# 14-inch high-vacuum cryopump

**Who needs it, and why**
Builders of semiconductor and coating chambers need clean, oil-free vacuum. This pump captures gas on surfaces chilled by helium from a separate compressor. Every few weeks it is warmed to release the stored gas.

**Performance**
- Nitrogen speed: at least 5,400 L/s. It must also hold water, oxygen, argon and hydrogen.
- Base pressure: 1e-9 mbar or better.
- Regenerates in place, with the case at 70 °C at most. Released gas vents by itself below 20 kPa gauge.
- Works in any attitude.
- 12,000 hours between drive services, with the case left on the chamber.
- Reports how cold its surfaces are and signals "cold" and "warm" to the plant.

**It must fit**
- Gate valve, JIS B 2290 VG350: flange 450 mm outside, 20 mm thick, twelve 15 mm holes on 420 mm, seal groove 380 to 396 mm and 4.5 mm deep.
- ISO 2861 ports: KF25 for roughing, KF40 for purge gas.
- M12 legs or eyebolts with 22 mm shanks.
- Our compressor: helium at 20 bar, returned at 7 bar, and 200 V three-phase power.
- Our regeneration controller: 200 V single-phase.

**Limits**
- Height above the inlet face: 660 mm.
- Reach from the inlet's axis: 280 mm, before hoses and plugs are fitted.
- Mass: 55 kg.
- RoHS applies.

**Business**
- 300 pumps a year.
- Factory cost: 7,000 USD at most.
- Processes and suppliers are open.

**Design reasoning**

## What comes in through a 356 mm hole

The VG350 flange leaves room for a 356 mm bore, or 995 cm². Nitrogen arrives at 11.8 L/s per cm², 11,700 L/s in all, so the target asks us to catch 46% of it.

Room heat comes in the same way: 0.0995 m² × 459 W/m² = 46 W at most. Water freezes at 80 K. Nitrogen and argon need about 15 K, and hydrogen needs cold charcoal as well. That calls for two cold stages, with nearly all the heat kept on the warmer one.

The other loads are the atmosphere on the case, 11 kN on its end, and helium at 20 bar.

## Choices that shape the pump

| Question | Chosen | Rejected |
|---|---|---|
| Screening the 15 K array | Louver as wide as the array (214 mm), open ring around it | No louver: an iced array takes 0.036 m² × 459 = 16.5 W, against about 6 W of cooling. Dense louver over the whole inlet: passes about a quarter, so 2,900 L/s |
| Motor position | Across the axis | In line: 563 mm to the housing's roof + 183 mm of motor case = 746 mm, over the 660 limit |
| Keeping helium in | Motor inside the helium, static O-rings | Shaft through the wall: a rubbing seal that leaks helium |
| Gas valves | Two poppets on rockers | Rotary disc: fewer pieces, but its sealing face rubs for 52 million turns between services |
| Shaping the panels | Spinning | Draw dies: some 40,000 USD over 300 pumps adds 133 USD each, against the cost aim |

## Cold surfaces

The shield is a copper can, 342 mm inside and 1.2 mm thick, bright outside and black inside. It carries the louver. The louver's 16.5 W flows 0.18 m up a 1,290 mm² wall, which costs about 5 K in copper and five times that in 6061 aluminium. A 3 mm plate in its floor carries it when the pump lies on its side.

The array is a top panel and four nested cones at 17 mm pitch. Nitrogen freezes on the bare faces. Charcoal sits on the faces turned away from the inlet. Indium foil fills the screwed cold joints.

## Cooling from a 13 bar difference

Bores of 80 and 30 mm, a 25 mm stroke and 72 cycles a minute sweep 108 and 17.7 cm³. Gross cooling is pressure difference × volume × 1.2 per second: 168 W and 28 W. After the regenerators' losses I expect about 60 W and 6 W, to be tested.

The first cylinder's wall is 1.5 mm. At the safety valve's 25 bar it sees 2.5 × 40 / 1.5 = 67 MPa, and it conducts about 10 W. Double the wall would double that leak, and 46 + 10 W already nearly fills the first stage.

Phenolic displacers hold the regenerators: bronze mesh in the first, bismuth shot in the second. Lead stores more heat at 15 K, but RoHS limits it.

## A drive that runs without oil

A bearing on the crank pin rolls in a Scotch yoke, so the crank fixes both ends of the stroke. The displacers stop 1 mm short of each end. At 300 N, torque is 300 × 12.5 mm = 3.75 N·m, and the motor gives 5.

In 12,000 hours the rod slides 2,600 km. It is hardened steel in bushings of bearing-grade PEEK, with 0.275 mm of room a side in valve plate, gland and plug, so it stays clear of them until the bushings wear by nearly that much, a life still to be worked out.

Opposed eccentrics of 1.2 mm throw open each valve for about 150 degrees, never both together. Since both can be shut, a 25 bar safety valve opens off the cylinder.

## A flat-ended welded case

A dished end would be lighter, but every port would need a sloping socket. A flat 10 mm plate keeps the drilling square. At 20 mm it would add over 8 kg and break the mass limit.

Relief and sensor ports stand 5 mm proud inside, so melt water stays out of them with the inlet up.

For regeneration, a 500 W mat under a sprung steel band warms the case, and its thermostat opens at 55 °C. The relief spring gives 1.7 N on 121 mm², so it opens at 14 kPa.

## Pieces, materials, processes

| Pieces | Material | Process | What it asks |
|---|---|---|---|
| Inlet flange, end plate | 304L | Turned from plate | 1 mm play at the rolled shell; inlet face cut after welding |
| Shell | 304L | Laser cut, rolled, seam welded | One thickness |
| Ports, bosses, relief parts | 304L | Turned from bar | Weld spigots, thread reliefs |
| Cylinders, stations | 304L, OFHC copper | Turned, vacuum brazed, honed | Close sockets |
| Shield, cones, louver rings | OFHC copper, nickel plated | Spun | Round corners |
| Louver cross, tabs, shield base | OFHC copper, nickel plated | Laser cut, tabs bent | Holes clear of bends |
| Valve plate, housing, motor case | 6061-T6 | Turned and milled | Rounded inside corners |
| Yoke, rockers | 420 | Machined, hardened, ground | Stock on running faces |
| Bushings, guide ring, valves | PEEK, bearing grade | Turned | Bores finished in one chucking |
| Heater band, draw bars, terminal cover | 304 | Laser cut, bent | Holes clear of bends |
| Meter box | 5052-H32 | Laser cut, folded | Bend reliefs |
| Displacers | Phenolic laminate | Turned, drilled in a jig | Straight outlets |
| Crank, eccentric, rocker posts, valve guides, gland | 303 | Turned from bar | Offset jaws for pin and cams |
| Springs | 301 | Coiled | Closed ends |

Bought: motor, bearings, seals, spring wire, regenerator fillings, couplings, safety valve, sensors, feedthroughs, heating mat and KF fittings. At 300 a year none of these repays its own tooling.

## Order of assembly

1. Weld and leak test the case; braze the cylinder.
2. Build the valve plate and set 0.3 mm of lash while the rockers are open to view.
3. Add yoke, housing, rod seal and motor. The crank's flat faces down, so crank and cams pass over the rockers.
4. Bolt the cylinder to the neck, pin on the displacers and lower the drive in.
5. Fit shield, array and louver through the inlet.
6. Add relief valve, meter and heater; run a cooldown.

## Against the brief

- **Nitrogen speed: missed.** I estimate 40% capture: 995 × 11.8 × 0.40 = 4,700 L/s. A narrower louver would admit more gas but expose the array. Iced over, it already takes an estimated 3.4 W of its 6. So before release louver and array must be reshaped together, until capture reaches 46% within as much of those 6 W as the cooldown test confirms; this may cost charcoal and thus room for hydrogen. The model still has the louver and array from before this reshaping. The speed test decides the published figure.
- **Other gases, base pressure:** to be tested.
- **Case temperature:** the thermostat opens 15 K below the limit; overshoot to be tested.
- **Venting:** opens at 14 kPa, or 15 with the poppet's weight on the spring's side. At the full 4 mm lift the spring gives 2.3 N, which takes 19 kPa, or 20 with that weight: no margin to the 20 allowed. A softer spring must be fitted, then the pressure in full flow tested.
- **Any attitude:** provided for; cooling in each to be tested.
- **Service life:** to be tested. Unfilled PEEK must not be substituted.
- **Service in place:** open. With the helium bled off, four screws and two nuts free the drive, but it needs about 310 mm of free room along the axis, about 250 of it beyond the 660 limit; the buyer must say if it is there.
- **Temperature signals:** a thermocouple reads the first stage, on the plant's own gauge. A diode and a small board read the second and switch the two signals; the board's supply isn't among those given and must be agreed with the buyer. To be tested.
- **Interfaces:** met: VG350, KF25, KF40, and M12 threads 23 mm deep. Motor and heater take the given supplies. The helium couplings bear 35 bar; their M20 x 1.5 thread has yet to be checked against the compressor's hoses.
- **Height:** met, 598 mm of 660.
- **Reach:** met, 250 mm of 280, at the power receptacle.
- **Mass:** met, 50 kg of 55; under 5 kg of it is estimated.
- **RoHS:** not shown yet. No lead in the regenerators; bought brass fittings rely on the copper-alloy exemption. Its expiry and the suppliers' declarations for all bought parts need checking before release.
- **Cost:** not costed; quotes must be added up against the 7,000 USD. Spun panels, a flat end plate and catalogue parts serve it.

Two margins are thin. The first stage has about 4 W to spare, and radiation onto the shield's outside uses it up from an effective emissivity of 0.026 (0.34 m² × 459 × 0.026 = 4 W), about what bright nickel gives. Bismuth may leave the second stage short. Both heat balances must be worked out, and the bores enlarged where they fall short, before the cooldown test.

design.py (build123d, millimetres) builds the pieces and their assembly, and ends with product, the parts list, where each made piece names the folder of its shop programs. Its other words: bodies: what moves as one, the first standing still; joins: how the copies of a body hold; joints: a tree, each at 0 in the pose drawn; holds_by: the pair that keeps a setting, or hand, or load; stops: copies that meet at the end of a range; loops: pins that close a linkage; followers: pushed along until they touch; springs: their two ends; cables: drawn only; order: each copy with the way it comes from, and how far; show: about six seconds of the product at work; along: threaded on before the wire is fixed; part_of: the larger machine; yearly: how many are made in a year; spec: the ratings, loads, sizes and flows of such a product; harnesses: wires and cables with their ends, holds and runs, cut to length; fills: oil, gas, sand, potting or vacuum in a vessel, not drawn. Part 1 of 3:

FILE: design.py
"""High-vacuum cryopump, 14-inch class, with a two-stage Gifford-McMahon cold head. It stands on its inlet."""
from math import cos, radians, sin, tan

from build123d import *


def polar(radius, angle):
    return radius * cos(radians(angle)), radius * sin(radians(angle))


def circle(radius, angles):
    return [polar(radius, a) for a in angles]


def steps(z, *lands):
    """Outline [(r, z), ...] of a round piece that starts at z; each land is (diameter, z of its end)."""
    outline = []
    for d, end in lands:
        outline += [(d / 2, z), (d / 2, end)]
        z = end
    return outline


# ---- Patterns, threads and seals
CROSS, DIAGONAL, SIX = range(0, 360, 90), range(45, 360, 90), range(0, 360, 60)
EIGHT = [a + b for a in CROSS for b in (30, 60)]
PITCH = {3: 0.5, 4: 0.7, 5: 0.8, 6: 1, 8: 1, 12: 1, 16: 1.5, 18: 1, 20: 1}  # fine from M8 up
CLEAR, COUNTERBORE = {5: 5.5, 6: 6.6}, {5: 9, 6: 11}
GLAND = 1.55  # depth of a seat for a 2 cord: 22% squeeze
STRETCH = 0.5  # of an O-ring on a spigot or piston
PORT_RECESS = 5.5  # O-ring recess of a threaded port, over the thread's diameter
PORT_DEPTH, PORT_SHANK = 10.5, 8
HELIUM_DEPTH, HELIUM_SHANK = 14.5, 12  # the same for the ports that carry a hose
STATION_THREAD, COVER_THREAD, MOUNT_THREAD, HOUSING_THREAD = 9.5, 8.5, 11.5, 15  # depths
FOIL = 0.2  # indium at the cold joints
EDGE = 0.3  # break on machined edges that a hand meets; milled edges are drawn without it

# ---- Vacuum case
FLANGE_D, FLANGE_T, INLET_D = 450, 20, 356  # JIS B 2290 VG350
INLET_HOLE, INLET_HOLES = 15, circle(210, range(15, 360, 30))
INLET_GROOVE = (380, 396, 4.5)  # VG350: inside, outside, depth
SHELL_D, SHELL_T, SHELL_Z = 375, 3, 12
TOP, END_T, END_D, END_ROUND = 262, 10, 382, 3
SHELL_H = TOP - END_T + 2 - SHELL_Z
NECK_D, NECK_T, NECK_SOCKET = 101.6, 3, 6
HEAD_FLANGE_D, NECK_FLANGE_T, NECK_TOP = 158, 14, 418
NECK_H = NECK_TOP - NECK_FLANGE_T - TOP + 2 * NECK_SOCKET
NECK_HOLES = circle(72, EIGHT)
WELD_PLAY = 1  # on the diameter: rolled shell and pipe go in unmachined, centred by the welding fixture
FLANGE_IN = steps(0, (INLET_D, SHELL_Z), (SHELL_D + WELD_PLAY, FLANGE_T))
END_OUT = steps(0, (SHELL_D - 2 * SHELL_T - WELD_PLAY, 2), (END_D, END_T))
END_IN = steps(0, (96, END_T - NECK_SOCKET), (NECK_D + WELD_PLAY, END_T))
NECK_FLANGE_OUT = steps(0, (HEAD_FLANGE_D, NECK_FLANGE_T))
NECK_FLANGE_IN = steps(0, (NECK_D + WELD_PLAY, NECK_SOCKET), (96, NECK_FLANGE_T - 2.3), (104, NECK_FLANGE_T))
BOSS_H, BOSS_EDGE, BOSS_THREAD = 20, 0.5, 23  # M12 for a leg or an eyebolt, whose shank is 22 long (JIS B 1168)
BOSS_SOCKET, BOSS_SUNK = (18, 6.2), 6  # blind, in the end plate
BOSS_OUT = steps(-BOSS_SUNK, (BOSS_SOCKET[0] - 0.1, 0), (22, BOSS_H))
BOSS_IN = steps(-BOSS_SUNK, (10.2, BOSS_H - BOSS_THREAD), (12, BOSS_H))
BOSSES = circle(170, DIAGONAL)

# ---- Ports: z = 0 is the top of the end plate
RELIEF_AT, ROUGH_AT, PURGE_AT, SENSOR_AT = (-127, -85), (128, -10), (-116, -18), (0, -135)
END_HOLES = [(RELIEF_AT, 14), (ROUGH_AT, 18), (PURGE_AT, 20), (SENSOR_AT, 18)]
RELIEF_ARM_Z, RELIEF_ARM_D, ARM_SEAT = 62, 12, 4  # the arms' ends lie ARM_SEAT off their riser's axis
STANDPIPE = -END_T - 5  # with the inlet up, melt water and dust stay out of the relief and sensor ports
RELIEF_RISER_OUT, RELIEF_RISER_IN = steps(STANDPIPE, (13.9, 0), (16, 88)), steps(STANDPIPE, (10, 70))
ROUGH_H, ROUGH_ARM_Z, ROUGH_ARM_D, ROUGH_ARM_L = 64, 46, 18, 46
ROUGH_RISER_OUT = steps(-END_T, (17.9, 0), (20, ROUGH_H))
ROUGH_RISER_IN = steps(-END_T, (14, 54), (12, ROUGH_H - GLAND), (12 + PORT_RECESS, ROUGH_H))
KF_RIM, KF_BACK = 3, tan(radians(15))  # ISO 2861
ROUGH_PORT_OUT = steps(-ROUGH_ARM_L, (ROUGH_ARM_D - 0.1, -KF_RIM - 11 * KF_BACK)) + steps(-KF_RIM, (40, 0))  # KF25
ROUGH_PORT_IN = steps(-ROUGH_ARM_L, (14, -2.5), (26.2, 0))
PURGE_H, PURGE_TUBE = 46, (16, 1, 30)  # tube: outside, wall, length
PURGE_PORT_OUT = steps(-END_T, (19.9, 0), (22, PURGE_H - KF_RIM - 16.5 * KF_BACK)) + steps(PURGE_H - KF_RIM, (55, PURGE_H))  # KF40
PURGE_PORT_IN = steps(-END_T, (16.1, PURGE_H - 2.5), (41.2, PURGE_H))
SENSOR_H, SENSOR_PINS = 28, 46  # the feedthrough's pins reach into the case
SENSOR_PORT_OUT = steps(STANDPIPE, (17.9, 0), (22, 18), (36, SENSOR_H))
SENSOR_PORT_IN = steps(STANDPIPE, (14.5, SENSOR_H - PORT_DEPTH), (16, SENSOR_H - GLAND), (16 + PORT_RECESS, SENSOR_H))
STEM_TUBE, STEM_Z = (8, 2, 92), 349

COIL = [(-1, -50, 547), (-13, -33, 574), (-22, -2, 576), (-19, 35, 573), (2, 58, 571), (40, 52, 572), (72, 25, 561),
        (86, -5, 547), (84, -38, 528), (60, -58, 520), (22, -58, 530)]
SMALL_TURN = [(-5, -20, 580), (18, -14, 582), (42, -20, 578), (60, -35, 567), (67, -45, 551), (60, -47, 534), (43, -48, 528), (22, -49, 531)]

# ---- Relief valve: z = 0 is the seat, inside
RELIEF_L, POPPET_LIFT = 50, 4
RELIEF_BODY_OUT = steps(-RELIEF_L, (RELIEF_ARM_D - 0.1, -12), (40, -9), (18.5, -7), (20, 0))
RELIEF_BODY_IN = steps(-RELIEF_L, (8, 0))
SEAT_GROOVE = (10.4, 15.6)  # the O-ring is stretched on, so it stays while the valve blows
RELIEF_CAP_OUT = steps(-9, (25, 29))
RELIEF_CAP_IN = steps(-9, (20, 2), (19, 22), (4, 29))
CAP_VENT, CAP_VENT_Z = 5, 9
POPPET_H, POPPET_FLATS = 5, 15.6  # four lands guide the head in the cap; gas passes its flats
POPPET_OUT = steps(0, (18.8, POPPET_H), (6.5, 22 - POPPET_LIFT), (3.8, 28))
RELIEF_SPRING = dict(wire=0.5, outer=8, active_coils=8, free_length=27, fitted_length=17)

# ---- Cylinder and displacers
BORE_1, BORE_2, STROKE = 80, 30, 25
CYLINDER_FLANGE_T = 8
DECK = NECK_TOP + CYLINDER_FLANGE_T
STATION_1, STATION_2 = 238, 105  # heights of the two cold faces
SLEEVE_1, SLEEVE_2, BRAZE_LAP = 54, 39, 9
TUBE_1, TUBE_2 = (83, 1.5, NECK_TOP - 4 - STATION_1 - SLEEVE_1), (32, 1, STATION_1 + 12 - STATION_2 - SLEEVE_2)
HEAD_R = 57.5
HEAD_HOLES, HEAD_STUDS = circle(HEAD_R, (0, 180, 240, 300)), circle(HEAD_R, (75, 105))  # under the motor, nuts for a spanner
CYLINDER_FLANGE_OUT = steps(-10, (88, -5), (95.8, 0), (HEAD_FLANGE_D, CYLINDER_FLANGE_T))
CYLINDER_FLANGE_IN = steps(-10, (TUBE_1[0] + 0.1, -4), (BORE_1, 6.5)) + [(BORE_1 / 2 + 0.6, CYLINDER_FLANGE_T)]
STATION_1_OUT = steps(0, (89, SLEEVE_1 + BRAZE_LAP))
STATION_1_IN = (steps(0, (TUBE_2[0] + 0.1, 12), (BORE_2, 12.3)) + [(BORE_2 / 2 + 0.8, 14)]
                + steps(14, (BORE_1, SLEEVE_1), (TUBE_1[0] + 0.1, SLEEVE_1 + BRAZE_LAP)))
STATION_2_OUT = steps(0, (56, 8), (38, SLEEVE_2 + BRAZE_LAP))
STATION_2_IN = steps(10, (BORE_2, SLEEVE_2), (TUBE_2[0] + 0.1, SLEEVE_2 + BRAZE_LAP))
LEAD_W, LEAD_DEPTH, LEAD_FROM, LEAD_TO = 3, 2.5, 23, 47  # a groove in the first station anchors the diode's leads
SHIELD_HOLES, ARRAY_HOLES, DIODE_AT = circle(37, SIX), circle(23.5, DIAGONAL), (0, -23.5)
DISPLACER_1_L, DISPLACER_2_L, CAP_1_H, CAP_2_H = 137, 151, 16, 14
SEAL_1, SEAL_2 = (75, 112, 4), (25, 101, 4)  # groove: root, height, width
PLENUM_1, PLENUM_2, LINK_PIN, LINK_HOLE, RETAINER_T = 26, 12, 5, 5.1, 3
LINK_L, LINK_THREAD = 70, 6  # solid pins, each between two set screws; rod, caps and second displacer float on them
DISPLACER_1_OUT = steps(0, (79.2, 28), (79.6, SEAL_1[1]), (SEAL_1[0], sum(SEAL_1[1:])), (79.6, DISPLACER_1_L))
DISPLACER_1_IN = steps(0, (30, CAP_2_H), (20, PLENUM_1 - 6), (50, PLENUM_1), (60, DISPLACER_1_L))
DISPLACER_2_OUT = steps(0, (29, 14), (29.7, SEAL_2[1]), (SEAL_2[0], sum(SEAL_2[1:])), (29.7, DISPLACER_2_L))
DISPLACER_2_IN = steps(PLENUM_2 - 6, (14, PLENUM_2), (20, DISPLACER_2_L))
CAP_1_OUT, CAP_1_IN, CAP_1_HOLES = steps(0, (59.9, CAP_1_H)), steps(0, (50, 2), (10.1, CAP_1_H)), circle(18, DIAGONAL)
CAP_2_OUT, CAP_2_IN = steps(0, (19.9, CAP_2_H)), steps(0, (12, CAP_2_H))

# ---- Drive
AXIS = 508  # height of the motor's axis
THROW, CRANK_POSE = STROKE / 2, 30
YOKE_Z = AXIS + THROW * cos(radians(CRANK_POSE))
YOKE_W, YOKE_H, YOKE_T, YOKE_ROUND, YOKE_SLOT, SLOT_LEAD = 61, 36, 11.5, 12, (49, 22.05), 1.5
ROD_D, ROD_UP, ROD_DOWN, ROD_PIN, ROD_ROOT = 9.95, 57, 120, 113.5, 0.7
ROD_OUT = [(ROD_D / 2 - 0.5, -ROD_DOWN)] + steps(2 - ROD_DOWN, (ROD_D, ROD_UP))  # a cone leads the seal on
ROD_PASS = 10.5  # in valve plate, gland and plug: the rod stays clear of them as the bushings wear
BUSH_SEAT, BUSH_L, BUSH_VENT = 16, 10, (5.8, 2)  # vent: reach from the axis, width
BUSH_OUT, BUSH_IN = steps(0, (BUSH_SEAT + 0.08, BUSH_L)), steps(0, (10.1, BUSH_L))  # pressing closes the bore to 10.02
SHAFT_D, KEY_W, KEY_TO = 12, 4, 7.8  # DIN 6885
CRANK_Y, CRANK_D, CRANK_T, CRANK_FLAT = 6.5, 37, 7, 13.5
PIN_AT = polar(THROW, 180 - CRANK_POSE)  # the keyway lies on +x
PIN_OUT = steps(-13, (8, -10.95), (7, -10), (8, -3), (11, 0))
CAM_E, CAM_Y = 1.2, (17.5, 26.5)
CAM_OUT = steps(-8.5, (19.97, -1), (23, 0))  # one of two opposed halves
PIVOT_X, VALVE_X = 24, 14
ROCKER_H, ROCKER_T, ROCKER_ROUND, ROCKER_HOLE, ROCKER_L = 8, 7, 1, 5.5, PIVOT_X + VALVE_X
VALVE_LASH = 0.3  # at the cam, set to a height gauge by the screw in the rocker's tip: each valve is open for 150 degrees
PIVOT_Z = AXIS - 16 - VALVE_LASH - ROCKER_H / 2
POST_D, POST_H, POST_FLOOR, POST_SLOT = 13.9, 18, 3.5, 7.2
TONGUE_W, TONGUE_H, POST_SEAT, POST_SEAT_DEPTH = 7.95, 1.5, (16, 8, 2), 2  # a tongue in a slot aims each post
PIN_DRILL, PIN_TIGHT, PIN_FREE = 3.8, 3.98, 4.02  # holes for 4 m6 pins
VALVE_BORE, VALVE_TOP, STEM_GROOVE = 7, 26, (4.4, 16, 2)  # groove: root, height, width; 13% squeeze, a film of PFPE grease
VALVE_LIFT = (CAM_E - VALVE_LASH) * ROCKER_L / PIVOT_X
POPPET_HEAD = steps(-7, (6, -4), (9, 0), (4, 11.5))  # z = 0 is the seat
INLET_VALVE_OUT = POPPET_HEAD + steps(11.5, (6.95, STEM_GROOVE[1]), (STEM_GROOVE[0], sum(STEM_GROOVE[1:])), (6.95, VALVE_TOP))
EXHAUST_VALVE_OUT = POPPET_HEAD + steps(11.5, (6.95, VALVE_TOP))
VALVE_SPRING = dict(wire=1.1, outer=8.6, active_coils=10, free_length=37, fitted_length=27)

# ---- Valve plate: z = 0 is the deck
PLATE_D, PLATE_H, SPIGOT, STEP_Y, STEP_Z = 128, 49, 10, 45, 31
PLATE_TOP = DECK + PLATE_H
PLATE_OUT = steps(-SPIGOT, (79.9, -7.3), (76.1, -4), (79.9, 0), (PLATE_D, PLATE_H))
HEAD_SEAT, VALVE_SEAT, VALVE_THREAD = 22.5, 30, 10.5
THROAT_D, THROAT_TOP, VALVE_GUIDE_SEAT, VALVE_GUIDE_L = 7.8, 41, 10, 11
VALVE_GUIDE_OUT = steps(0, (VALVE_GUIDE_SEAT + 0.04, VALVE_GUIDE_L))
VALVE_GUIDE_IN = [(THROAT_D / 2, 0)] + steps(1.2, (VALVE_BORE, VALVE_GUIDE_L))
ROD_SEAL_Z, ROD_SEAL_H, BUSH_Z = 2, 4, 8  # seal and bushing bear on the two sides of a web
PLATE_IN = (steps(-SPIGOT, (18, -1.5), (17, 0)) + [(7.5, 0)]
            + steps(1.5, (14, ROD_SEAL_Z + ROD_SEAL_H), (ROD_PASS, BUSH_Z), (BUSH_SEAT, BUSH_Z + BUSH_L), (BUSH_SEAT + 0.5, PLATE_H)))
SEAL_GLAND_OUT, SEAL_GLAND_IN, SEAL_GLAND_SLOT = steps(-9, (18, -3), (16.5, 0), (13.8, 1.5)), steps(-9, (ROD_PASS, 1.5)), 2
VALVES = [(-VALVE_X, CAM_Y[0]), (VALVE_X, CAM_Y[1])]  # inlet, exhaust
POSTS = [(PIVOT_X, CAM_Y[0]), (-PIVOT_X, CAM_Y[1])]
GALLERY_D, GALLERY_Z, GALLERY_Y = 6, 37, 6
SUPPLY_ANGLE, SUPPLY_R, SUPPLY_Z, SUPPLY_L, SPOT_FACE = 135, 62, 16, 40, 24.5
ELBOW_IN, ELBOW_OUT = 20, 22  # an elbow turns the supply hose to the back, between the stand's legs
HOUSING_SCREWS = {5: [(-39, -24), (39, -24)], 6: [(46, 27), (-46, 27)]}  # the rear pair bears two thirds of the gas load
HOUSING_SEAT, DOWELS, DOWEL_DEPTH = 7, [(-44, 12), (29, -24)], 6  # dowels keep the rod's two bushings in line
SAFETY_AT, RISER_X = (15, 15), 42  # the safety valve opens off the cylinder, which the valves can shut in
RISER_AT, RISER_D, RISER_SEAL = (RISER_X, SAFETY_AT[0]), 3, (7.2, 1.15)
SLANT_D, SLANT_Z, SLANT_ANGLE = 5, 31, 20
SLANT_L, SLANT_SPOT = 41.5, 8  # the drill starts on a spot face, square to its axis

# ---- Crank housing: z = 0 is the top of the valve plate
HOUSING_H, FRONT_Y, WIDE_Y, FRONT_W, WIDE_W = 88, -29, 5, 88, 104
AXIS_H = AXIS - PLATE_TOP
ROOM_W, ROOM_L, ROOM_Y, ROOM_ROUND, ROOM_H = 64, 52, 11, 10.5, 65
ROOM_SEAL, ROOM_GROOVE = 3.5, 3  # the O-ring's offset from the room, its groove's width
COVER_BORE, MOUNT_BORE, COVER_T = 40, 48, 9
COVER_HOLES = circle(27.5, DIAGONAL)
MOUNT_HOLES = [(x, y) for x in (-39, 39) for y in (-20, 20)]
COVER_SPIGOT = 4
COVER_OUT = steps(-COVER_SPIGOT, (COVER_BORE - 0.1, 0), (64, COVER_T))
GUIDE_L = -FRONT_Y - COVER_SPIGOT - YOKE_T / 2 - 0.25  # a ring behind the cover keeps the yoke from turning
GUIDE_OUT, GUIDE_IN = steps(0, (COVER_BORE - 0.1, GUIDE_L)), steps(0, (35, GUIDE_L))
PLUG_H, PLUG_HEX_H, PLUG_AF = 35, 8, 17
PLUG_OUT, PLUG_IN = steps(-9, (16, -2.5), (13.8, 0), (25, PLUG_H)), steps(-9, (ROD_PASS, 20))

# ---- Motor case: z runs back from the housing
MOTOR_FLANGE_D, MOTOR_TUBE, MOTOR_COVER_T, TUBE_SEAT = 129, (110, 6, 129), 13, 11
TUBE_MOUTH, TUBE_LEAD = 101.6, 2.2  # 20 degree lead-ins, wider than the O-rings
MOTOR_TUBE_IN = [(TUBE_MOUTH / 2, 0), *steps(TUBE_LEAD, (100, TUBE_SEAT), (98, MOTOR_TUBE[2] - TUBE_SEAT), (100, MOTOR_TUBE[2] - TUBE_LEAD)),
                 (TUBE_MOUTH / 2, MOTOR_TUBE[2])]
MOUNT_T, TUBE_Z, MOTOR_Z, MOTOR_L = 8, 41, 50, 90
TIE_HOLES, MOTOR_HOLES, BYPASS_HOLES = circle(58.5, EIGHT), circle(38, DIAGONAL), circle(18.5, DIAGONAL)
MOUNT_OUT = steps(-6, (MOUNT_BORE - 0.05, 0), (100, MOUNT_T), (70, TUBE_Z - MOUNT_T), (MOTOR_FLANGE_D, TUBE_Z),
                  (99.9, TUBE_Z + 3), (96.1, TUBE_Z + 6.3), (99.9, MOTOR_Z))
MOUNT_IN = steps(-6, (28.03, 1), (24, 6), (44, MOTOR_Z))
RETURN_Z, RETURN_FLAT = TUBE_Z / 2, 32
NUT_FLAT, SPANNER_FLAT = 36, 56  # the flanges clear the head's nuts and a spanner on the return coupling
MOTOR_COVER_OUT = steps(-9, (99.9, -6.3), (96.1, -3), (99.9, 0), (MOTOR_FLANGE_D, MOTOR_COVER_T))
POWER_PINS = 24  # the receptacle's solder cups stand clear of the cover's inner face

# ---- Cold panels; outlines are their mandrels
SHIELD_T, SHIELD_R, SHIELD_ROUND = 1.2, 171, 12
SHIELD_Z = STATION_1 - FOIL - SHIELD_T
SHIELD = [(30, 0), (SHIELD_R, 0), (SHIELD_R, 228)]
SHIELD_BASE_D, SHIELD_BASE_T, JUNCTION_AT = 280, 3, (90, -10)  # a plate in the floor carries the shield when the pump lies on its side
SHIELD_PASSES, DRAIN = [(ROUGH_AT, 14), (PURGE_AT, 24)], ((0, 150), 14)
CONE_T, HUB_TAPER, SLOPE, SPIN_ROUND = 0.6, 2.2, 30, 3
CONE_PITCH = 17  # set by the soldering jig; it leaves 0.05 for solder between the hubs
HUB_R, HUB_H, ARRAY_R, PANEL_RIM = 36, 26, 107, 17
KNEE = HUB_R + HUB_H * tan(radians(HUB_TAPER))
CONE = [(31, 0), (HUB_R, 0), (KNEE, HUB_H), (ARRAY_R, HUB_H + (ARRAY_R - KNEE) * tan(radians(SLOPE)))]
CUP = [(4, 0)] + CONE[1:]
TOP_PANEL = [(4, 0), (ARRAY_R - PANEL_RIM, 0), (ARRAY_R, PANEL_RIM * tan(radians(SLOPE)))]
LOUVER_T, LOUVER_PITCH, LOUVER_H, LOUVER_Z, LOUVER_LIP, LOUVER_FOOT = 0.8, 19, 22, 42, 3, 4
LOUVER_HUB = ARRAY_R - 5 * LOUVER_PITCH  # the rings just hide the array; most of the gas comes in between them and the shield
LOUVERS = [[(r if r > LOUVER_HUB else 3, 0), (r + LOUVER_LIP, 0), (r + LOUVER_PITCH - LOUVER_FOOT, LOUVER_H), (r + LOUVER_PITCH, LOUVER_H)]
           for r in range(LOUVER_HUB, ARRAY_R, LOUVER_PITCH)]
SPOKE_T, SPOKE_W, SPOKE_R, SPOKE_HOLE_R = 3, 14, 166, 158
TAB_FOOT, TAB_H, TAB_R = 20, 26, SHIELD_R - 0.15

# ---- Heater band
MAT_T, BAND_T, BAND_Z, BAND_H = 3, 0.8, 55, 196
BAND_R = SHELL_D / 2 + MAT_T
SHEET_EDGE = 0.25  # break on the cut edges of band, terminal cover and louver; drawn without it
SEAM, LUG_GAP, LUG_L, LUG_BEND = 6, 10, 15, 1.5  # the draw joint at the back
LUG_BACK = 1  # the band's ends stand back from its rims, so that these can be dressed all round
LUG_X, LUG_HOLES, BAR_W, BAR_T = BAND_R + 9, (20, BAND_H / 2, BAND_H - 20), 12, 3
BAR_FACE = LUG_GAP / 2 + BAND_T + BAR_T
BAND_SPRING = dict(wire=1.2, outer=7, active_coils=6, free_length=18, fitted_length=14)
RIVET_Z, RIVET_ANGLE = BAND_H - 5, 9
BOX_ANGLE, BOX_L, BOX_W, BOX_H, BOX_TAB = -57, 164, 22, 26, 14
BOX_HOLES = [(x, y) for x in (-BOX_L / 2 - 8, BOX_L / 2 + 8) for y in (-5, 5)]
GROMMET_D, WINDOW_D, WINDOW_UP, EARTH_Z = 10, 16, -45, 15
STUD_UP, STUD_COLLAR, RING_T = -20, 5, 0.8  # the case's earth stud stands in a second window

# ---- Temperature meter: origin in the middle of its back, z toward its front
METER_W, METER_H, METER_D, METER_T, METER_Z = 90, 63, 42, 2, 305
CHASSIS_W = METER_W - 2 * METER_T - 0.6
EAR_H, EAR_W, EAR_SCREW_Z, EAR_SCREWS = 16, METER_H - 6 * METER_T, 10, (-21, 21)
SOCKET_D, SOCKET_L, SOCKETS = 8, 6.5, (-30, -10, 10, 30)
TRIM_D, TRIMMERS = 7, [(25, y) for y in (-15.5, 0, 15.5)]
BOARD_W, BOARD_H, BOARD_T, STANDOFF = 72, 46, 1.6, 8
BOARD_HOLES = [(x, y) for x in (-31, 13) for y in (-18, 18)]

LOW, HIGH = (Align.CENTER, Align.CENTER, Align.MIN), (Align.CENTER, Align.CENTER, Align.MAX)


# ======== Features
def turned(outside, inside=None):
    for outline, mode in ((outside, Mode.ADD), (inside, Mode.SUBTRACT)):
        if outline:
            with BuildSketch(Plane.XZ) as half:
                Polygon((0, outline[0][1]), *outline, (0, outline[-1][1]), align=None)
            revolve(half.sketch, Axis.Z, mode=mode)


def holes(face, places, d, depth):
    with Locations(face), Locations(*places):
        Cylinder(d / 2, depth, align=HIGH, mode=Mode.SUBTRACT)


def tapped(face, places, d, depth):
    """Blind threads, drilled two pitches deeper."""
    holes(face, places, d, depth)
    holes(face, places, d - PITCH[d], depth + 2 * PITCH[d])


def reamed(face, places, d, depth):
    holes(face, places, d, depth)
    holes(face, places, PIN_DRILL, depth + 1)


def port(face, place, d, depth=PORT_DEPTH):
    holes(face, [place], d + PORT_RECESS, GLAND)
    tapped(face, [place], d, depth)


def above(z):
    return Plane.XY.offset(z)


def below(z):
    """An underside; its x and y are the piece's y and x."""
    return Plane.YX.offset(-z)


def swapped(places):
    return [(y, x) for x, y in places]


def side(radius, angle, z):
    return Plane((*polar(radius, angle), z), x_dir=(0, 0, 1), z_dir=(*polar(1, angle), 0))


def hexagon(z, across_flats, height):
    with BuildSketch(above(z)) as outline:
        RegularPolygon(across_flats / 2, 6, major_radius=False)
    extrude(outline.sketch, height)


def groove(z, inside, outside, depth):
    with BuildSketch(above(z)) as ring:
        Circle(outside / 2)
        Circle(inside / 2, mode=Mode.SUBTRACT)
    extrude(ring.sketch, depth, mode=Mode.SUBTRACT)


def folded(plane, middle_line, t, width):
    """A strip of sheet, bent to an inside radius of one thickness."""
    with BuildSketch(plane) as section:
        with BuildLine():
            FilletPolyline(*middle_line, radius=1.5 * t)
        trace(line_width=t)
    extrude(section.sketch, width / 2, both=True)


def top_rim(part):
    return part.edges().filter_by(GeomType.CIRCLE).group_by(Axis.Z)[-1].sort_by(SortBy.RADIUS)[-1]


CENTRE = [(0, 0)]


def make_round(outside, inside=None, edge=0):
    with BuildPart() as piece:
        turned(outside, inside)
        if edge:
            chamfer(top_rim(piece), edge)
    return piece.part


def make_tube(d, wall, length):
    return make_round(steps(0, (d, length)), steps(0, (d - 2 * wall, length)))


def make_spring(spring):
    return make_tube(spring["outer"], spring["wire"], spring["fitted_length"])


def make_spun(mandrel, t, radius=SPIN_ROUND, drilled=()):
    with BuildPart() as piece:
        with BuildSketch(Plane.XZ):
            with BuildLine():
                FilletPolyline(*mandrel, radius=radius)
                offset(amount=t, side=Side.RIGHT)
            make_face()
        revolve(axis=Axis.Z)
        for places, d in drilled:
            holes(above(0), places, d, t)
    return piece.part


# ======== Vacuum case
def make_inlet_flange():
    with BuildPart() as flange:
        turned(steps(0, (FLANGE_D, FLANGE_T)), FLANGE_IN)
        chamfer(top_rim(flange), 1)
        groove(0, *INLET_GROOVE)
        holes(above(FLANGE_T), INLET_HOLES, INLET_HOLE, FLANGE_T)
        rims = flange.edges().filter_by(GeomType.CIRCLE).group_by(Axis.Z)
        chamfer(rims[0] + rims[-1].group_by(SortBy.RADIUS)[0], EDGE)  # sealing face and bolt holes
    return flange.part


def make_end_plate():
    with BuildPart() as plate:
        turned(END_OUT, END_IN)
        chamfer(plate.edges().filter_by(GeomType.CIRCLE).group_by(SortBy.RADIUS)[-1].sort_by(Axis.Z)[0], EDGE)
        fillet(top_rim(plate), END_ROUND)
        for place, d in END_HOLES:
            holes(above(END_T), [place], d, END_T)
        holes(above(END_T), BOSSES, *BOSS_SOCKET)
    return plate.part


def make_neck_flange():
    with BuildPart() as flange:
        turned(NECK_FLANGE_OUT, NECK_FLANGE_IN)
        holes(above(NECK_FLANGE_T), NECK_HOLES, 5, NECK_FLANGE_T)
    return flange.part


def make_riser(outside, inside, arm_z, arm_d):
    radius = outside[-1][0]
    with BuildPart() as riser:
        turned(outside, inside)
        holes(side(radius, 0, arm_z), CENTRE, arm_d, radius - ARM_SEAT)
    return riser.part


def make_relief_body():
    with BuildPart() as body:
        turned(RELIEF_BODY_OUT, RELIEF_BODY_IN)
        groove(0, *SEAT_GROOVE, -GLAND)
    return body.part


def make_relief_poppet():
    with BuildPart() as poppet:
        turned(POPPET_OUT)
        Box(POPPET_FLATS, POPPET_FLATS, POPPET_OUT[-1][1], align=LOW, mode=Mode.INTERSECT)
    return poppet.part


def make_relief_cap():
    with BuildPart() as cap:
        turned(RELIEF_CAP_OUT, RELIEF_CAP_IN)
        chamfer(top_rim(cap), 1)
        for angle in SIX:
            holes(side(12.5, angle, CAP_VENT_Z), CENTRE, CAP_VENT, 5)
    return cap.part


# ======== Cylinder and displacers
def make_cylinder_flange():
    with BuildPart() as flange:
        turned(CYLINDER_FLANGE_OUT, CYLINDER_FLANGE_IN)
        holes(above(CYLINDER_FLANGE_T), NECK_HOLES, 5.5, CYLINDER_FLANGE_T)
        holes(above(CYLINDER_FLANGE_T), HEAD_HOLES + HEAD_STUDS, 5, CYLINDER_FLANGE_T)
    return flange.part


def make_first_station():
    with BuildPart() as station:
        turned(STATION_1_OUT, STATION_1_IN)
        tapped(below(0), swapped(SHIELD_HOLES), 4, STATION_THREAD)
        with BuildSketch(), Locations((0, -(LEAD_FROM + LEAD_TO) / 2)):
            SlotCenterToCenter(LEAD_TO - LEAD_FROM, LEAD_W, rotation=90)
        extrude(amount=LEAD_DEPTH, mode=Mode.SUBTRACT)
    return station.part


def make_second_station():
    with BuildPart() as station:
        turned(STATION_2_OUT, STATION_2_IN)
        holes(above(8), ARRAY_HOLES, 4, 8)
        holes(above(8), [DIODE_AT], 3, 8)
    return station.part


def make_displacer(outside, inside, plenum, outlet_d, pins, pin_hole, screwed=()):
    radius = outside[-1][0]
    with BuildPart() as displacer:
        turned(outside, inside)
        for angle in SIX:
            holes(side(radius, angle, plenum - 3), CENTRE, outlet_d, radius - 5)
        for z in pins:
            holes(side(radius, 90, z), CENTRE, pin_hole, 2 * radius)
            for angle in screwed:
                holes(side(radius, angle, z), CENTRE, 6, LINK_THREAD)
    return displacer.part


def make_displacer_cap(outside, inside, gas_holes=()):
    radius, height = outside[-1]
    with BuildPart() as cap:
        turned(outside, inside)
        holes(side(radius, 90, height / 2), CENTRE, LINK_HOLE, 2 * radius)
        if gas_holes:
            holes(above(height), gas_holes, 8, height)
    return cap.part


# ======== Drive
def make_valve_plate():
    top, underside = above(PLATE_H), below(-SPIGOT)
    with BuildPart() as plate:
        turned(PLATE_OUT, PLATE_IN)
        with Locations((0, 0, STEP_Z)), GridLocations(1, 2 * STEP_Y + 30, 1, 2):
            Box(PLATE_D, 30, PLATE_H, align=LOW, mode=Mode.SUBTRACT)
        holes(top, HEAD_HOLES + HEAD_STUDS, CLEAR[5], PLATE_H)
        holes(top, HEAD_HOLES, COUNTERBORE[5], PLATE_H - HEAD_SEAT)
        for d, places in HOUSING_SCREWS.items():
            holes(top, places, CLEAR[d], PLATE_H)
            holes(below(0), swapped(places), COUNTERBORE[d], HOUSING_SEAT)
        reamed(top, DOWELS, PIN_TIGHT, DOWEL_DEPTH)
        # Seats of the valve guides, throats, spring chambers and plug threads
        holes(top, VALVES, VALVE_GUIDE_SEAT, PLATE_H - THROAT_TOP)
        holes(top, VALVES, THROAT_D, PLATE_H)
        holes(underside, swapped(VALVES), 11, SPIGOT + VALVE_SEAT)
        holes(underside, swapped(VALVES), 12, VALVE_THREAD)
        with BuildSketch(top), Locations(*POSTS):
            RectangleRounded(*POST_SEAT)
        extrude(amount=-POST_SEAT_DEPTH, mode=Mode.SUBTRACT)
        tapped(top, POSTS, 3, 10)
        # Supply port to the inlet chamber
        supply = side(SUPPLY_R, SUPPLY_ANGLE, SUPPLY_Z)
        holes(supply.offset(5), CENTRE, SPOT_FACE, 5)
        port(supply, (0, 0), 16, HELIUM_DEPTH)
        holes(supply, CENTRE, GALLERY_D, SUPPLY_L)
        # Galleries: from the inlet's throat down to the cylinder, from the exhaust's up to the crank room
        back, mouths = side(STEP_Y, 90, GALLERY_Z), [(0, x) for x, _ in VALVES]
        holes(back, mouths, GALLERY_D, STEP_Y - GALLERY_Y)
        tapped(back, mouths, 8, 10)
        holes(underside, [(GALLERY_Y, -VALVE_X)], GALLERY_D, SPIGOT + GALLERY_Z + GALLERY_D / 2 + 1)
        holes(top, [(VALVE_X, GALLERY_Y)], GALLERY_D, PLATE_H - GALLERY_Z + GALLERY_D / 2 + 1)
        # From the cylinder up to the safety valve
        with Locations(Pos(*RISER_AT, SLANT_Z) * Rot(Y=SLANT_ANGLE)):
            Cylinder(SLANT_D / 2, SLANT_L, align=HIGH, mode=Mode.SUBTRACT)
            Cone(SLANT_D / 2, 0, 0.18 * SLANT_D, align=LOW, mode=Mode.SUBTRACT)
            holes(below(-SLANT_L).offset(SLANT_SPOT), CENTRE, SLANT_SPOT, SLANT_SPOT)
        holes(top, [RISER_AT], RISER_D, PLATE_H - SLANT_Z + 1)
        holes(top, [RISER_AT], *RISER_SEAL)
        with BuildSketch(top), Locations((0, ROOM_Y)):
            for grow, mode in ((ROOM_SEAL + ROOM_GROOVE / 2, Mode.ADD), (ROOM_SEAL - ROOM_GROOVE / 2, Mode.SUBTRACT)):
                RectangleRounded(ROOM_W + 2 * grow, ROOM_L + 2 * grow, ROOM_ROUND + grow, mode=mode)
        extrude(amount=-GLAND, mode=Mode.SUBTRACT)
    return plate.part


def make_housing():
    front, back = side(-FRONT_Y, -90, AXIS_H), side(STEP_Y, 90, AXIS_H)
    with BuildPart() as housing:
        with BuildSketch():
            for width, start in ((FRONT_W, FRONT_Y), (WIDE_W, WIDE_Y)):
                with Locations((0, start)):
                    Rectangle(width, STEP_Y - start, align=(Align.CENTER, Align.MIN))
        extrude(amount=HOUSING_H)
        with BuildSketch(), Locations((0, ROOM_Y)):
            RectangleRounded(ROOM_W, ROOM_L, ROOM_ROUND)
        extrude(amount=ROOM_H, mode=Mode.SUBTRACT)
        for face, bore in ((front, COVER_BORE), (back, MOUNT_BORE)):
            holes(face, CENTRE, bore, 16)
            holes(face, CENTRE, bore + PORT_RECESS, GLAND)
        tapped(front, COVER_HOLES, 4, COVER_THREAD)
        tapped(back, swapped(MOUNT_HOLES), 5, MOUNT_THREAD)
        for d, places in HOUSING_SCREWS.items():
            tapped(below(0), swapped(places), d, HOUSING_THREAD)
        reamed(below(0), swapped(DOWELS), PIN_FREE, DOWEL_DEPTH + 1)
        holes(below(ROOM_H), CENTRE, BUSH_SEAT, BUSH_L)
        port(above(HOUSING_H), (0, 0), 16)
        port(Plane.YZ.offset(WIDE_W / 2), SAFETY_AT, 12)
        holes(below(0), swapped([RISER_AT]), RISER_D, SAFETY_AT[1])
    return housing.part


def make_front_cover():
    with BuildPart() as cover:
        turned(COVER_OUT)
        chamfer(top_rim(cover), EDGE)
        holes(above(COVER_T), COVER_HOLES, 4.5, COVER_T)
    return cover.part


def make_guide_plug():
    with BuildPart() as plug:
        turned(PLUG_OUT, PLUG_IN)
        split(bisect_by=above(PLUG_H - PLUG_HEX_H), keep=Keep.BOTTOM)
        hexagon(PLUG_H - PLUG_HEX_H, PLUG_AF, PLUG_HEX_H)
    return plug.part


def make_bushing():
    with BuildPart() as bushing:
        turned(BUSH_OUT, BUSH_IN)
        Box(*BUSH_VENT, BUSH_L, align=(Align.MIN, Align.CENTER, Align.MIN), mode=Mode.SUBTRACT)  # vents the room behind the rod
    return bushing.part


def make_seal_gland():
    with BuildPart() as gland:
        turned(SEAL_GLAND_OUT, SEAL_GLAND_IN)
        with Locations((0, 0, SEAL_GLAND_OUT[0][1])):
            Box(20, SEAL_GLAND_SLOT, SEAL_GLAND_SLOT, align=LOW, mode=Mode.SUBTRACT)
    return gland.part


def make_yoke():
    with BuildPart() as yoke:
        with BuildSketch(Plane.XZ):
            RectangleRounded(YOKE_W, YOKE_H, YOKE_ROUND)
        extrude(amount=YOKE_T / 2, both=True)
        turned(ROD_OUT)
        fillet(yoke.edges().filter_by(GeomType.CIRCLE).group_by(SortBy.RADIUS)[1].sort_by(Axis.Z)[1:3], ROD_ROOT)
        with BuildSketch(Plane.XZ):
            SlotOverall(*YOKE_SLOT)
            with Locations((0, -ROD_PIN)):
                Circle(LINK_HOLE / 2)
        extrude(amount=YOKE_T, both=True, mode=Mode.SUBTRACT)
        chamfer(yoke.faces().sort_by(Axis.Y)[-1].inner_wires()[0].edges(), SLOT_LEAD)  # leads the crank's bearing in
    return yoke.part


def keyed_bore():
    with BuildSketch() as bore:
        Circle(SHAFT_D / 2)
        Rectangle(KEY_TO, KEY_W, align=(Align.MIN, Align.CENTER))
    extrude(bore.sketch, 20, both=True, mode=Mode.SUBTRACT)


def make_crank():
    with BuildPart() as crank:
        Cylinder(CRANK_D / 2, CRANK_T, align=LOW)
        with Locations(PIN_AT):
            add(make_round(PIN_OUT))
        split(bisect_by=Plane.YZ.offset(CRANK_FLAT), keep=Keep.BOTTOM)
        keyed_bore()
        holes(side(CRANK_D / 2, 0, CRANK_T / 2), CENTRE, 4, CRANK_D / 2)  # set screw on the key
    return crank.part


def make_eccentric():
    with BuildPart() as eccentric:
        with Locations(Pos(0, CAM_E), Rot(X=180) * Pos(0, CAM_E)):
            add(make_round(CAM_OUT))
        keyed_bore()
    return eccentric.part


def make_rocker():
    with BuildPart() as rocker:
        with BuildSketch(Plane.XZ):
            with Locations((-ROCKER_L / 2, 0)):
                RectangleRounded(ROCKER_L + ROCKER_H, ROCKER_H, ROCKER_ROUND)
            Circle(ROCKER_HOLE / 2, mode=Mode.SUBTRACT)
        extrude(amount=ROCKER_T / 2, both=True)
        holes(above(ROCKER_H / 2), [(-ROCKER_L, 0)], 4, ROCKER_H)
    return rocker.part


def make_rocker_post():
    with BuildPart() as post:
        Cylinder(POST_D / 2, TONGUE_H, align=HIGH)
        Box(POST_D, TONGUE_W, TONGUE_H, align=HIGH, mode=Mode.INTERSECT)
        Cylinder(POST_D / 2, POST_H, align=LOW)
        with Locations((0, 0, POST_FLOOR)):
            Box(POST_D, POST_SLOT, POST_H, align=LOW, mode=Mode.SUBTRACT)
        holes(above(POST_FLOOR), CENTRE, 3.4, POST_FLOOR + TONGUE_H)
        holes(side(POST_D / 2, 90, PIVOT_Z - PLATE_TOP), CENTRE, PIN_TIGHT, POST_D)
    return post.part


def make_motor_mount():
    with BuildPart() as mount:
        turned(MOUNT_OUT, MOUNT_IN)
        with Locations(Pos(Y=NUT_FLAT) * Rot(Z=90), Pos(SPANNER_FLAT, 0, TUBE_Z - MOUNT_T)):
            Box(20, MOTOR_FLANGE_D, MOUNT_T, align=(Align.MIN, Align.CENTER, Align.MIN), mode=Mode.SUBTRACT)
        holes(above(MOUNT_T), MOUNT_HOLES, 5.5, MOUNT_T)
        holes(above(6), BYPASS_HOLES, 5, 12)  # return gas passes the bearing
        holes(above(TUBE_Z), TIE_HOLES, 5, MOUNT_T)
        tapped(above(MOTOR_Z), MOTOR_HOLES, 5, MOUNT_THREAD)
        seat = side(RETURN_FLAT, 0, RETURN_Z)
        holes(seat.offset(5), CENTRE, SPOT_FACE, 5)
        holes(seat, CENTRE, 16 + PORT_RECESS, GLAND)
        holes(seat, CENTRE, 16, 15)
    return mount.part


def make_motor_cover():
    with BuildPart() as cover:
        turned(MOTOR_COVER_OUT)
        chamfer(top_rim(cover), 1)
        holes(above(MOTOR_COVER_T), TIE_HOLES, 5.5, MOTOR_COVER_T)
        port(above(MOTOR_COVER_T), (0, 0), 16)  # power receptacle
        Hole(14.5 / 2)
    return cover.part


# ======== Cold panels
def make_shield():
    passes = [([(x, -y)], d) for (x, y), d in [*SHIELD_PASSES, DRAIN, (JUNCTION_AT, 4.5)]]
    return make_spun(SHIELD, SHIELD_T, SHIELD_ROUND, [(SHIELD_HOLES, 4.5), *passes])


def make_shield_base():
    with BuildPart() as base:
        add(make_ring(2 * SHIELD[0][0], SHIELD_BASE_D, SHIELD_BASE_T))
        holes(above(SHIELD_BASE_T), SHIELD_HOLES, 4.5, SHIELD_BASE_T)
        for place, d in [*SHIELD_PASSES, (JUNCTION_AT, 3)]:
            holes(above(SHIELD_BASE_T), [place], d, SHIELD_BASE_T)
    return base.part


def make_shield_tab():
    with BuildPart() as tab:
        folded(Plane.XZ, [(-TAB_FOOT, SPOKE_T / 2), (-SPOKE_T / 2, SPOKE_T / 2), (-SPOKE_T / 2, TAB_H)], SPOKE_T, SPOKE_W)
        holes(above(SPOKE_T), [(SPOKE_HOLE_R - TAB_R, 0)], 4.5, SPOKE_T)
    return tab.part


def make_louver_cross():
    with BuildPart() as cross:
        with BuildSketch():
            Rectangle(2 * SPOKE_R, SPOKE_W)
            Rectangle(SPOKE_W, 2 * SPOKE_R)
        extrude(amount=SPOKE_T)
        holes(above(SPOKE_T), circle(SPOKE_HOLE_R, CROSS), 4.5, SPOKE_T)
    return cross.part


# ======== Heater and meter
def band_end():
    """Middle line of one end of the band: end of the roll, corner, tip of the lug."""
    x, y = polar(BAND_R + BAND_T / 2, SEAM)
    lug_y = (LUG_GAP + BAND_T) / 2
    corner_x = x + (y - lug_y) * tan(radians(SEAM))
    return [(x, y), (corner_x, lug_y), (corner_x + LUG_L, lug_y)]


def make_heater_band():
    x, y = band_end()[0]
    with BuildPart() as band:
        with BuildSketch():
            with BuildLine():
                FilletPolyline(*band_end(), radius=LUG_BEND + BAND_T / 2)
                mirror(about=Plane.XZ)
                ThreePointArc((x, y), (-BAND_R - BAND_T / 2, 0), (x, -y))
            trace(line_width=BAND_T)
        extrude(amount=BAND_H, dir=(0, 0, 1))
        with Locations((LUG_X, 0, 0), (LUG_X, 0, BAND_H)):
            Box(2 * LUG_L, 2 * y, 2 * LUG_BACK, mode=Mode.SUBTRACT)
        holes(Plane.XZ.offset(LUG_GAP), [(LUG_X, z) for z in LUG_HOLES], 4.5, 2 * LUG_GAP)
        front = side(BAND_R + 2, 180, BAND_H / 2)
        holes(front, BOX_HOLES, 4.2, 4)
        holes(front, [(WINDOW_UP, 0), (STUD_UP, 0)], WINDOW_D, 4)
        for angle in (180 - RIVET_ANGLE, 180 + RIVET_ANGLE):
            holes(side(BAND_R + 2, angle, RIVET_Z), CENTRE, 3.1, 4)
    return band.part


def make_draw_bar():
    with BuildPart() as bar:
        Box(BAND_H, BAR_W, BAR_T, align=(Align.MIN, Align.CENTER, Align.CENTER))
        holes(above(BAR_T / 2), [(x, 0) for x in LUG_HOLES], 4.5, BAR_T)
    return bar.part


def make_terminal_cover():
    t = BAND_T
    end, roof, wall = (BOX_L - t) / 2, BOX_H - t / 2, (BOX_W - t) / 2
    hat = [(end, roof), (end, t / 2), (BOX_L / 2 + BOX_TAB, t / 2)]
    with BuildPart() as cover:
        folded(Plane.XZ, [(-x, z) for x, z in hat[::-1]] + hat, t, BOX_W - 4 * t)
        folded(Plane.YZ, [(-wall, 0), (-wall, roof), (wall, roof), (wall, 0)], t, BOX_L - 4 * t)
        holes(above(t), BOX_HOLES, 3.4, t)
        holes(above(BOX_H), CENTRE, GROMMET_D, t)
        holes(side(BOX_L / 2, 0, EARTH_Z), CENTRE, 4.5, t)  # earth screw
    return cover.part


def make_meter_chassis():
    t = METER_T
    wall, ear, depth = (METER_H - t) / 2, METER_W / 2 - 1.5 * t, METER_D - t
    with BuildPart() as chassis:
        folded(Plane.YZ, [(-wall, depth), (-wall, t / 2), (wall, t / 2), (wall, depth)], t, METER_W - 4 * t)
        with Locations((0, -wall, 3 * t), (0, wall, 3 * t)):
            Box(CHASSIS_W, t, depth - 4 * t, align=LOW)  # past the bend the walls widen to the cover
        with GridLocations(METER_W - 4 * t, 1, 2, 1):
            Box(4 * t, EAR_W + 2 * t, t, align=LOW, mode=Mode.SUBTRACT)  # bend reliefs
        folded(Plane.XZ, [(-ear, EAR_H), (-ear, t / 2), (ear, t / 2), (ear, EAR_H)], t, EAR_W)
        holes(above(t), BOARD_HOLES, 4.2, t)
        holes(side(METER_H / 2, 90, METER_D / 2), [(0, x) for x in SOCKETS], SOCKET_D + 0.2, t)
        holes(side(METER_H / 2, -90, METER_D / 2), CENTRE, 12.2, t)
        holes(side(METER_W / 2, 0, EAR_SCREW_Z), [(0, y) for y in EAR_SCREWS], 2.2, METER_W)
    return chassis.part


def make_meter_cover():
    wall, front = (METER_W - METER_T) / 2, METER_D - METER_T / 2
    with BuildPart() as cover:
        folded(Plane.XZ, [(-wall, 0), (-wall, front), (wall, front), (wall, 0)], METER_T, METER_H)
        holes(above(METER_D), TRIMMERS, TRIM_D, METER_T)
        holes(side(METER_W / 2, 0, EAR_SCREW_Z), [(0, y) for y in EAR_SCREWS], 3.4, METER_W)
    return cover.part


def make_meter_board():
    with BuildPart() as board:
        Box(BOARD_W, BOARD_H, BOARD_T, align=LOW)
        holes(above(BOARD_T), BOARD_HOLES, 3.2, BOARD_T)
    return board.part


# ======== Bought parts
def make_cap_screw(d, length, vent=0):  # ISO 4762
    head, key = {3: (5.5, 2.5), 4: (7, 3), 5: (8.5, 4), 6: (10, 5)}[d]
    with BuildPart() as screw:
        turned(steps(-length, (d, 0), (head, d)), vent and steps(-length, (vent, d)))
        with BuildSketch(above(d)):
            RegularPolygon(key / 2, 6, major_radius=False)
        extrude(amount=-0.55 * d, mode=Mode.SUBTRACT)
    return screw.part


def make_pan_screw(d, length, head, height):
    with BuildPart() as screw:
        turned(steps(-length, (d, 0), (head, height)))
        fillet(top_rim(screw), height / 2)
        with Locations((0, 0, height)), PolarLocations(0, 2, angular_range=180):
            Box(head / 2, 0.7, height / 2, align=HIGH, mode=Mode.SUBTRACT)
    return screw.part


def make_nut(d, across_flats, height):
    with BuildPart() as nut:
        hexagon(0, across_flats, height)
        Hole(d / 2)
    return nut.part


def make_socket_plug(d, length, key, key_depth):
    with BuildPart() as plug:
        Cylinder(d / 2, length, align=HIGH)
        with BuildSketch():
            RegularPolygon(key / 2, 6, major_radius=False)
        extrude(amount=-key_depth, mode=Mode.SUBTRACT)
    return plug.part

def make_fitting(outside, hexagons, inside=None):
    with BuildPart() as fitting:
        for sizes in hexagons:
            hexagon(*sizes)
        turned(outside, inside)
    return fitting.part


def make_elbow():
    with BuildPart() as elbow:
        hexagon(3, 22, 6)  # lock nut
        turned(steps(-HELIUM_SHANK, (16, 0), (24, 3), (18, ELBOW_IN)))
        with Locations((0, 0, ELBOW_IN)):
            Sphere(10)
        with Locations(ELBOW_END):
            add(make_round(steps(-ELBOW_OUT, (18, -16), (25, 0))))
        port(ELBOW_END, (0, 0), 16, HELIUM_SHANK + 1)
        holes(ELBOW_END, CENTRE, 9, ELBOW_OUT + 2)
        holes(below(-HELIUM_SHANK), CENTRE, 8.5, HELIUM_SHANK + ELBOW_IN + 2)
    return elbow.part


def make_rivet():
    with BuildPart() as rivet:
        turned(steps(-BAND_T - 0.5, (4.5, -BAND_T), (3, 0), (5.5, 0.8)), steps(-BAND_T - 0.5, (2, 0.8)))
        fillet(top_rim(rivet), 0.7)
    return rivet.part


def make_o_ring(bore, cord, stretch=0):
    with BuildPart() as ring:
        Torus((bore + stretch + cord) / 2, cord / 2)
    return ring.part


def make_housing_o_ring():
    with BuildPart() as ring:
        with BuildSketch(mode=Mode.PRIVATE) as outline:
            RectangleRounded(ROOM_W + 2 * ROOM_SEAL, ROOM_L + 2 * ROOM_SEAL, ROOM_ROUND + ROOM_SEAL)
        with BuildSketch(Plane.XZ), Locations((ROOM_W / 2 + ROOM_SEAL, 0)):
            Circle(1)
        sweep(path=outline.wire())
    return ring.part


def make_ring(inside, outside, height):
    return make_tube(outside, (outside - inside) / 2, height)


def make_rod_seal():
    """U-cup; its spring spreads the lips."""
    with BuildPart() as seal:
        turned([(7.25, 0), (6.95, ROD_SEAL_H)], [(ROD_D / 2 - 0.02, 0), (5.05, ROD_SEAL_H)])
        groove(0, 11.2, 12.8, 2.8)
    return seal.part


def make_expander(seal, corners):
    root, _, width = seal
    with BuildPart() as spring:
        with BuildSketch():
            for grow, mode in ((0.3, Mode.ADD), (0, Mode.SUBTRACT)):
                RegularPolygon(root / 2 + grow, corners, major_radius=False, mode=mode)
            Rectangle(root, 1, align=(Align.MIN, Align.CENTER), mode=Mode.SUBTRACT)
        extrude(amount=width - 1)
    return spring.part


def make_foil(d, centre_hole, screw_holes=()):
    with BuildPart() as foil:
        add(make_ring(centre_hole, d, FOIL))
        if screw_holes:
            holes(above(FOIL), screw_holes, 4.5, FOIL)
    return foil.part


def make_charcoal():
    with BuildPart() as layer:
        with BuildSketch(Plane.XZ), Locations(Pos(KNEE, HUB_H) * Rot(Z=SLOPE) * Pos(8, 0)):
            Rectangle(70, 2, align=Align.MIN)
        revolve(axis=Axis.Z)
    return layer.part


def make_motor():
    with BuildPart() as motor:
        turned(steps(-2, (43.95, 0), (94, MOTOR_L)), steps(-2, (15.1, 30)))
        holes(above(MOTOR_L), MOTOR_HOLES, 5.5, MOTOR_L)
    return motor.part


def make_motor_shaft():
    with BuildPart() as shaft:
        turned(steps(CRANK_Y, (SHAFT_D - 0.02, CAM_Y[1] + 4), (14.97, STEP_Y + MOTOR_Z + 30)))
        with Locations((KEY_TO - KEY_W - 0.3, 0, CRANK_Y)):
            add(make_key(), mode=Mode.SUBTRACT)
    return shaft.part


def make_key():
    with BuildPart() as key:
        Box(KEY_W, KEY_W, 22, align=(Align.MIN, Align.CENTER, Align.MIN))
    return key.part


def make_e_clip():
    with BuildPart() as clip:
        add(make_ring(7, 14, 0.9))
        Box(7, 5.8, 2, align=(Align.MIN, Align.CENTER, Align.CENTER), mode=Mode.SUBTRACT)
    return clip.part


def make_clamp_half(wing_nut):
    """Half of a hinged KF25 clamp; z is the port's axis."""
    with BuildPart() as half:
        flank = [(15, 4.95 + 5 * KF_BACK), (22.5, 4.95 - 2.5 * KF_BACK)]
        turned(steps(-8, (54, 8)), [(15, -8)] + [(r, -z) for r, z in flank] + flank[::-1] + [(15, 8)])
        with GridLocations(62, 1, 2, 1):
            Box(16, 20, 16)
        with GridLocations(68, 1, 2, 1):
            Box(12, 20, 5, mode=Mode.SUBTRACT)
        split(bisect_by=Plane.XZ, keep=Keep.BOTTOM)
        with Locations((-33, 0, 0)):
            Box(8, 8, 5, align=(Align.CENTER, Align.MIN, Align.CENTER))  # hinge link
        with Locations(Plane((33, 0, 0), x_dir=(1, 0, 0), z_dir=(0, 1, 0))):
            Cylinder(2.6, 24 if wing_nut else 8, align=LOW)
            if wing_nut:
                with Locations((0, 0, 10)):
                    Cylinder(5, 8, align=LOW)
                with Locations((0, 0, 14)):
                    Box(2.5, 24, 9, align=LOW)
    return half.part


def make_heating_mat():
    with BuildPart() as mat:
        with BuildSketch(Plane.XZ.rotated((0, 0, SEAM))), Locations((BAND_R - MAT_T / 2, BAND_H / 2)):
            Rectangle(MAT_T + 0.4, BAND_H - 28)  # before the band squeezes it
        revolve(axis=Axis.Z, revolution_arc=360 - 2 * SEAM)
        with Locations(side(BAND_R - 1, 180, BAND_H / 2 + WINDOW_UP)):
            Cylinder(WINDOW_D / 2 - 1, 6, align=LOW)  # thermostat and terminals
        holes(side(BAND_R + 1, 180, BAND_H / 2 + STUD_UP), CENTRE, WINDOW_D, 2 * MAT_T)
    return mat.part


def make_earth_tab():
    with BuildPart() as tab:
        Cylinder(4, 0.8, align=LOW)
        folded(Plane.XZ, [(0, 0.4), (5.5, 0.4), (5.5, 11)], 0.8, 4.8)
        Hole(2.15)
    return tab.part


def make_band_tab():
    with BuildPart() as tab:
        folded(Plane.XZ, [(0, 0.4), (8, 0.4), (8, 4), (18, 4)], 0.8, 4.8)
    return tab.part


def make_heater_plug():
    with BuildPart() as plug:
        Box(18, 9, 30, align=LOW)
        with Locations((0, -5, 16)):
            Box(5, 3, 12, align=LOW)
        holes(above(30), [(-4.2, 0), (0, 0), (4.2, 0)], 3.5, 12)
    return plug.part


# ======== Places
def facing(point, way, x_dir=(0, 0, 1)):
    return Plane(point, x_dir=x_dir, z_dir=way).location


def spread(frame, places, z=0):
    return [frame * Pos(x, y, z) for x, y in places]


def at(frame, x=0, y=0, z=0):
    return list((frame * Pos(x, y, z)).position)


def way(frame, *vector):
    return list(Vector(at(frame, *vector)) - frame.position)


def smooth(points, count):
    line = Spline(*points)
    return [list(line @ (k / count)) for k in range(count + 1)]


def on_coil(share):
    loop = Spline(*COIL, periodic=True)
    return facing(loop @ share, loop % share, Vector(0, 0, 1).cross(loop % share))


BASE, FLIP = Location(), Rot(X=180)
SEATED = Pos(Z=-GLAND / 2)  # an O-ring in the recess under a face
ROOF = PLATE_TOP + HOUSING_H
RELIEF = facing((RELIEF_AT[0] - ARM_SEAT - RELIEF_L, RELIEF_AT[1], TOP + RELIEF_ARM_Z), (-1, 0, 0))
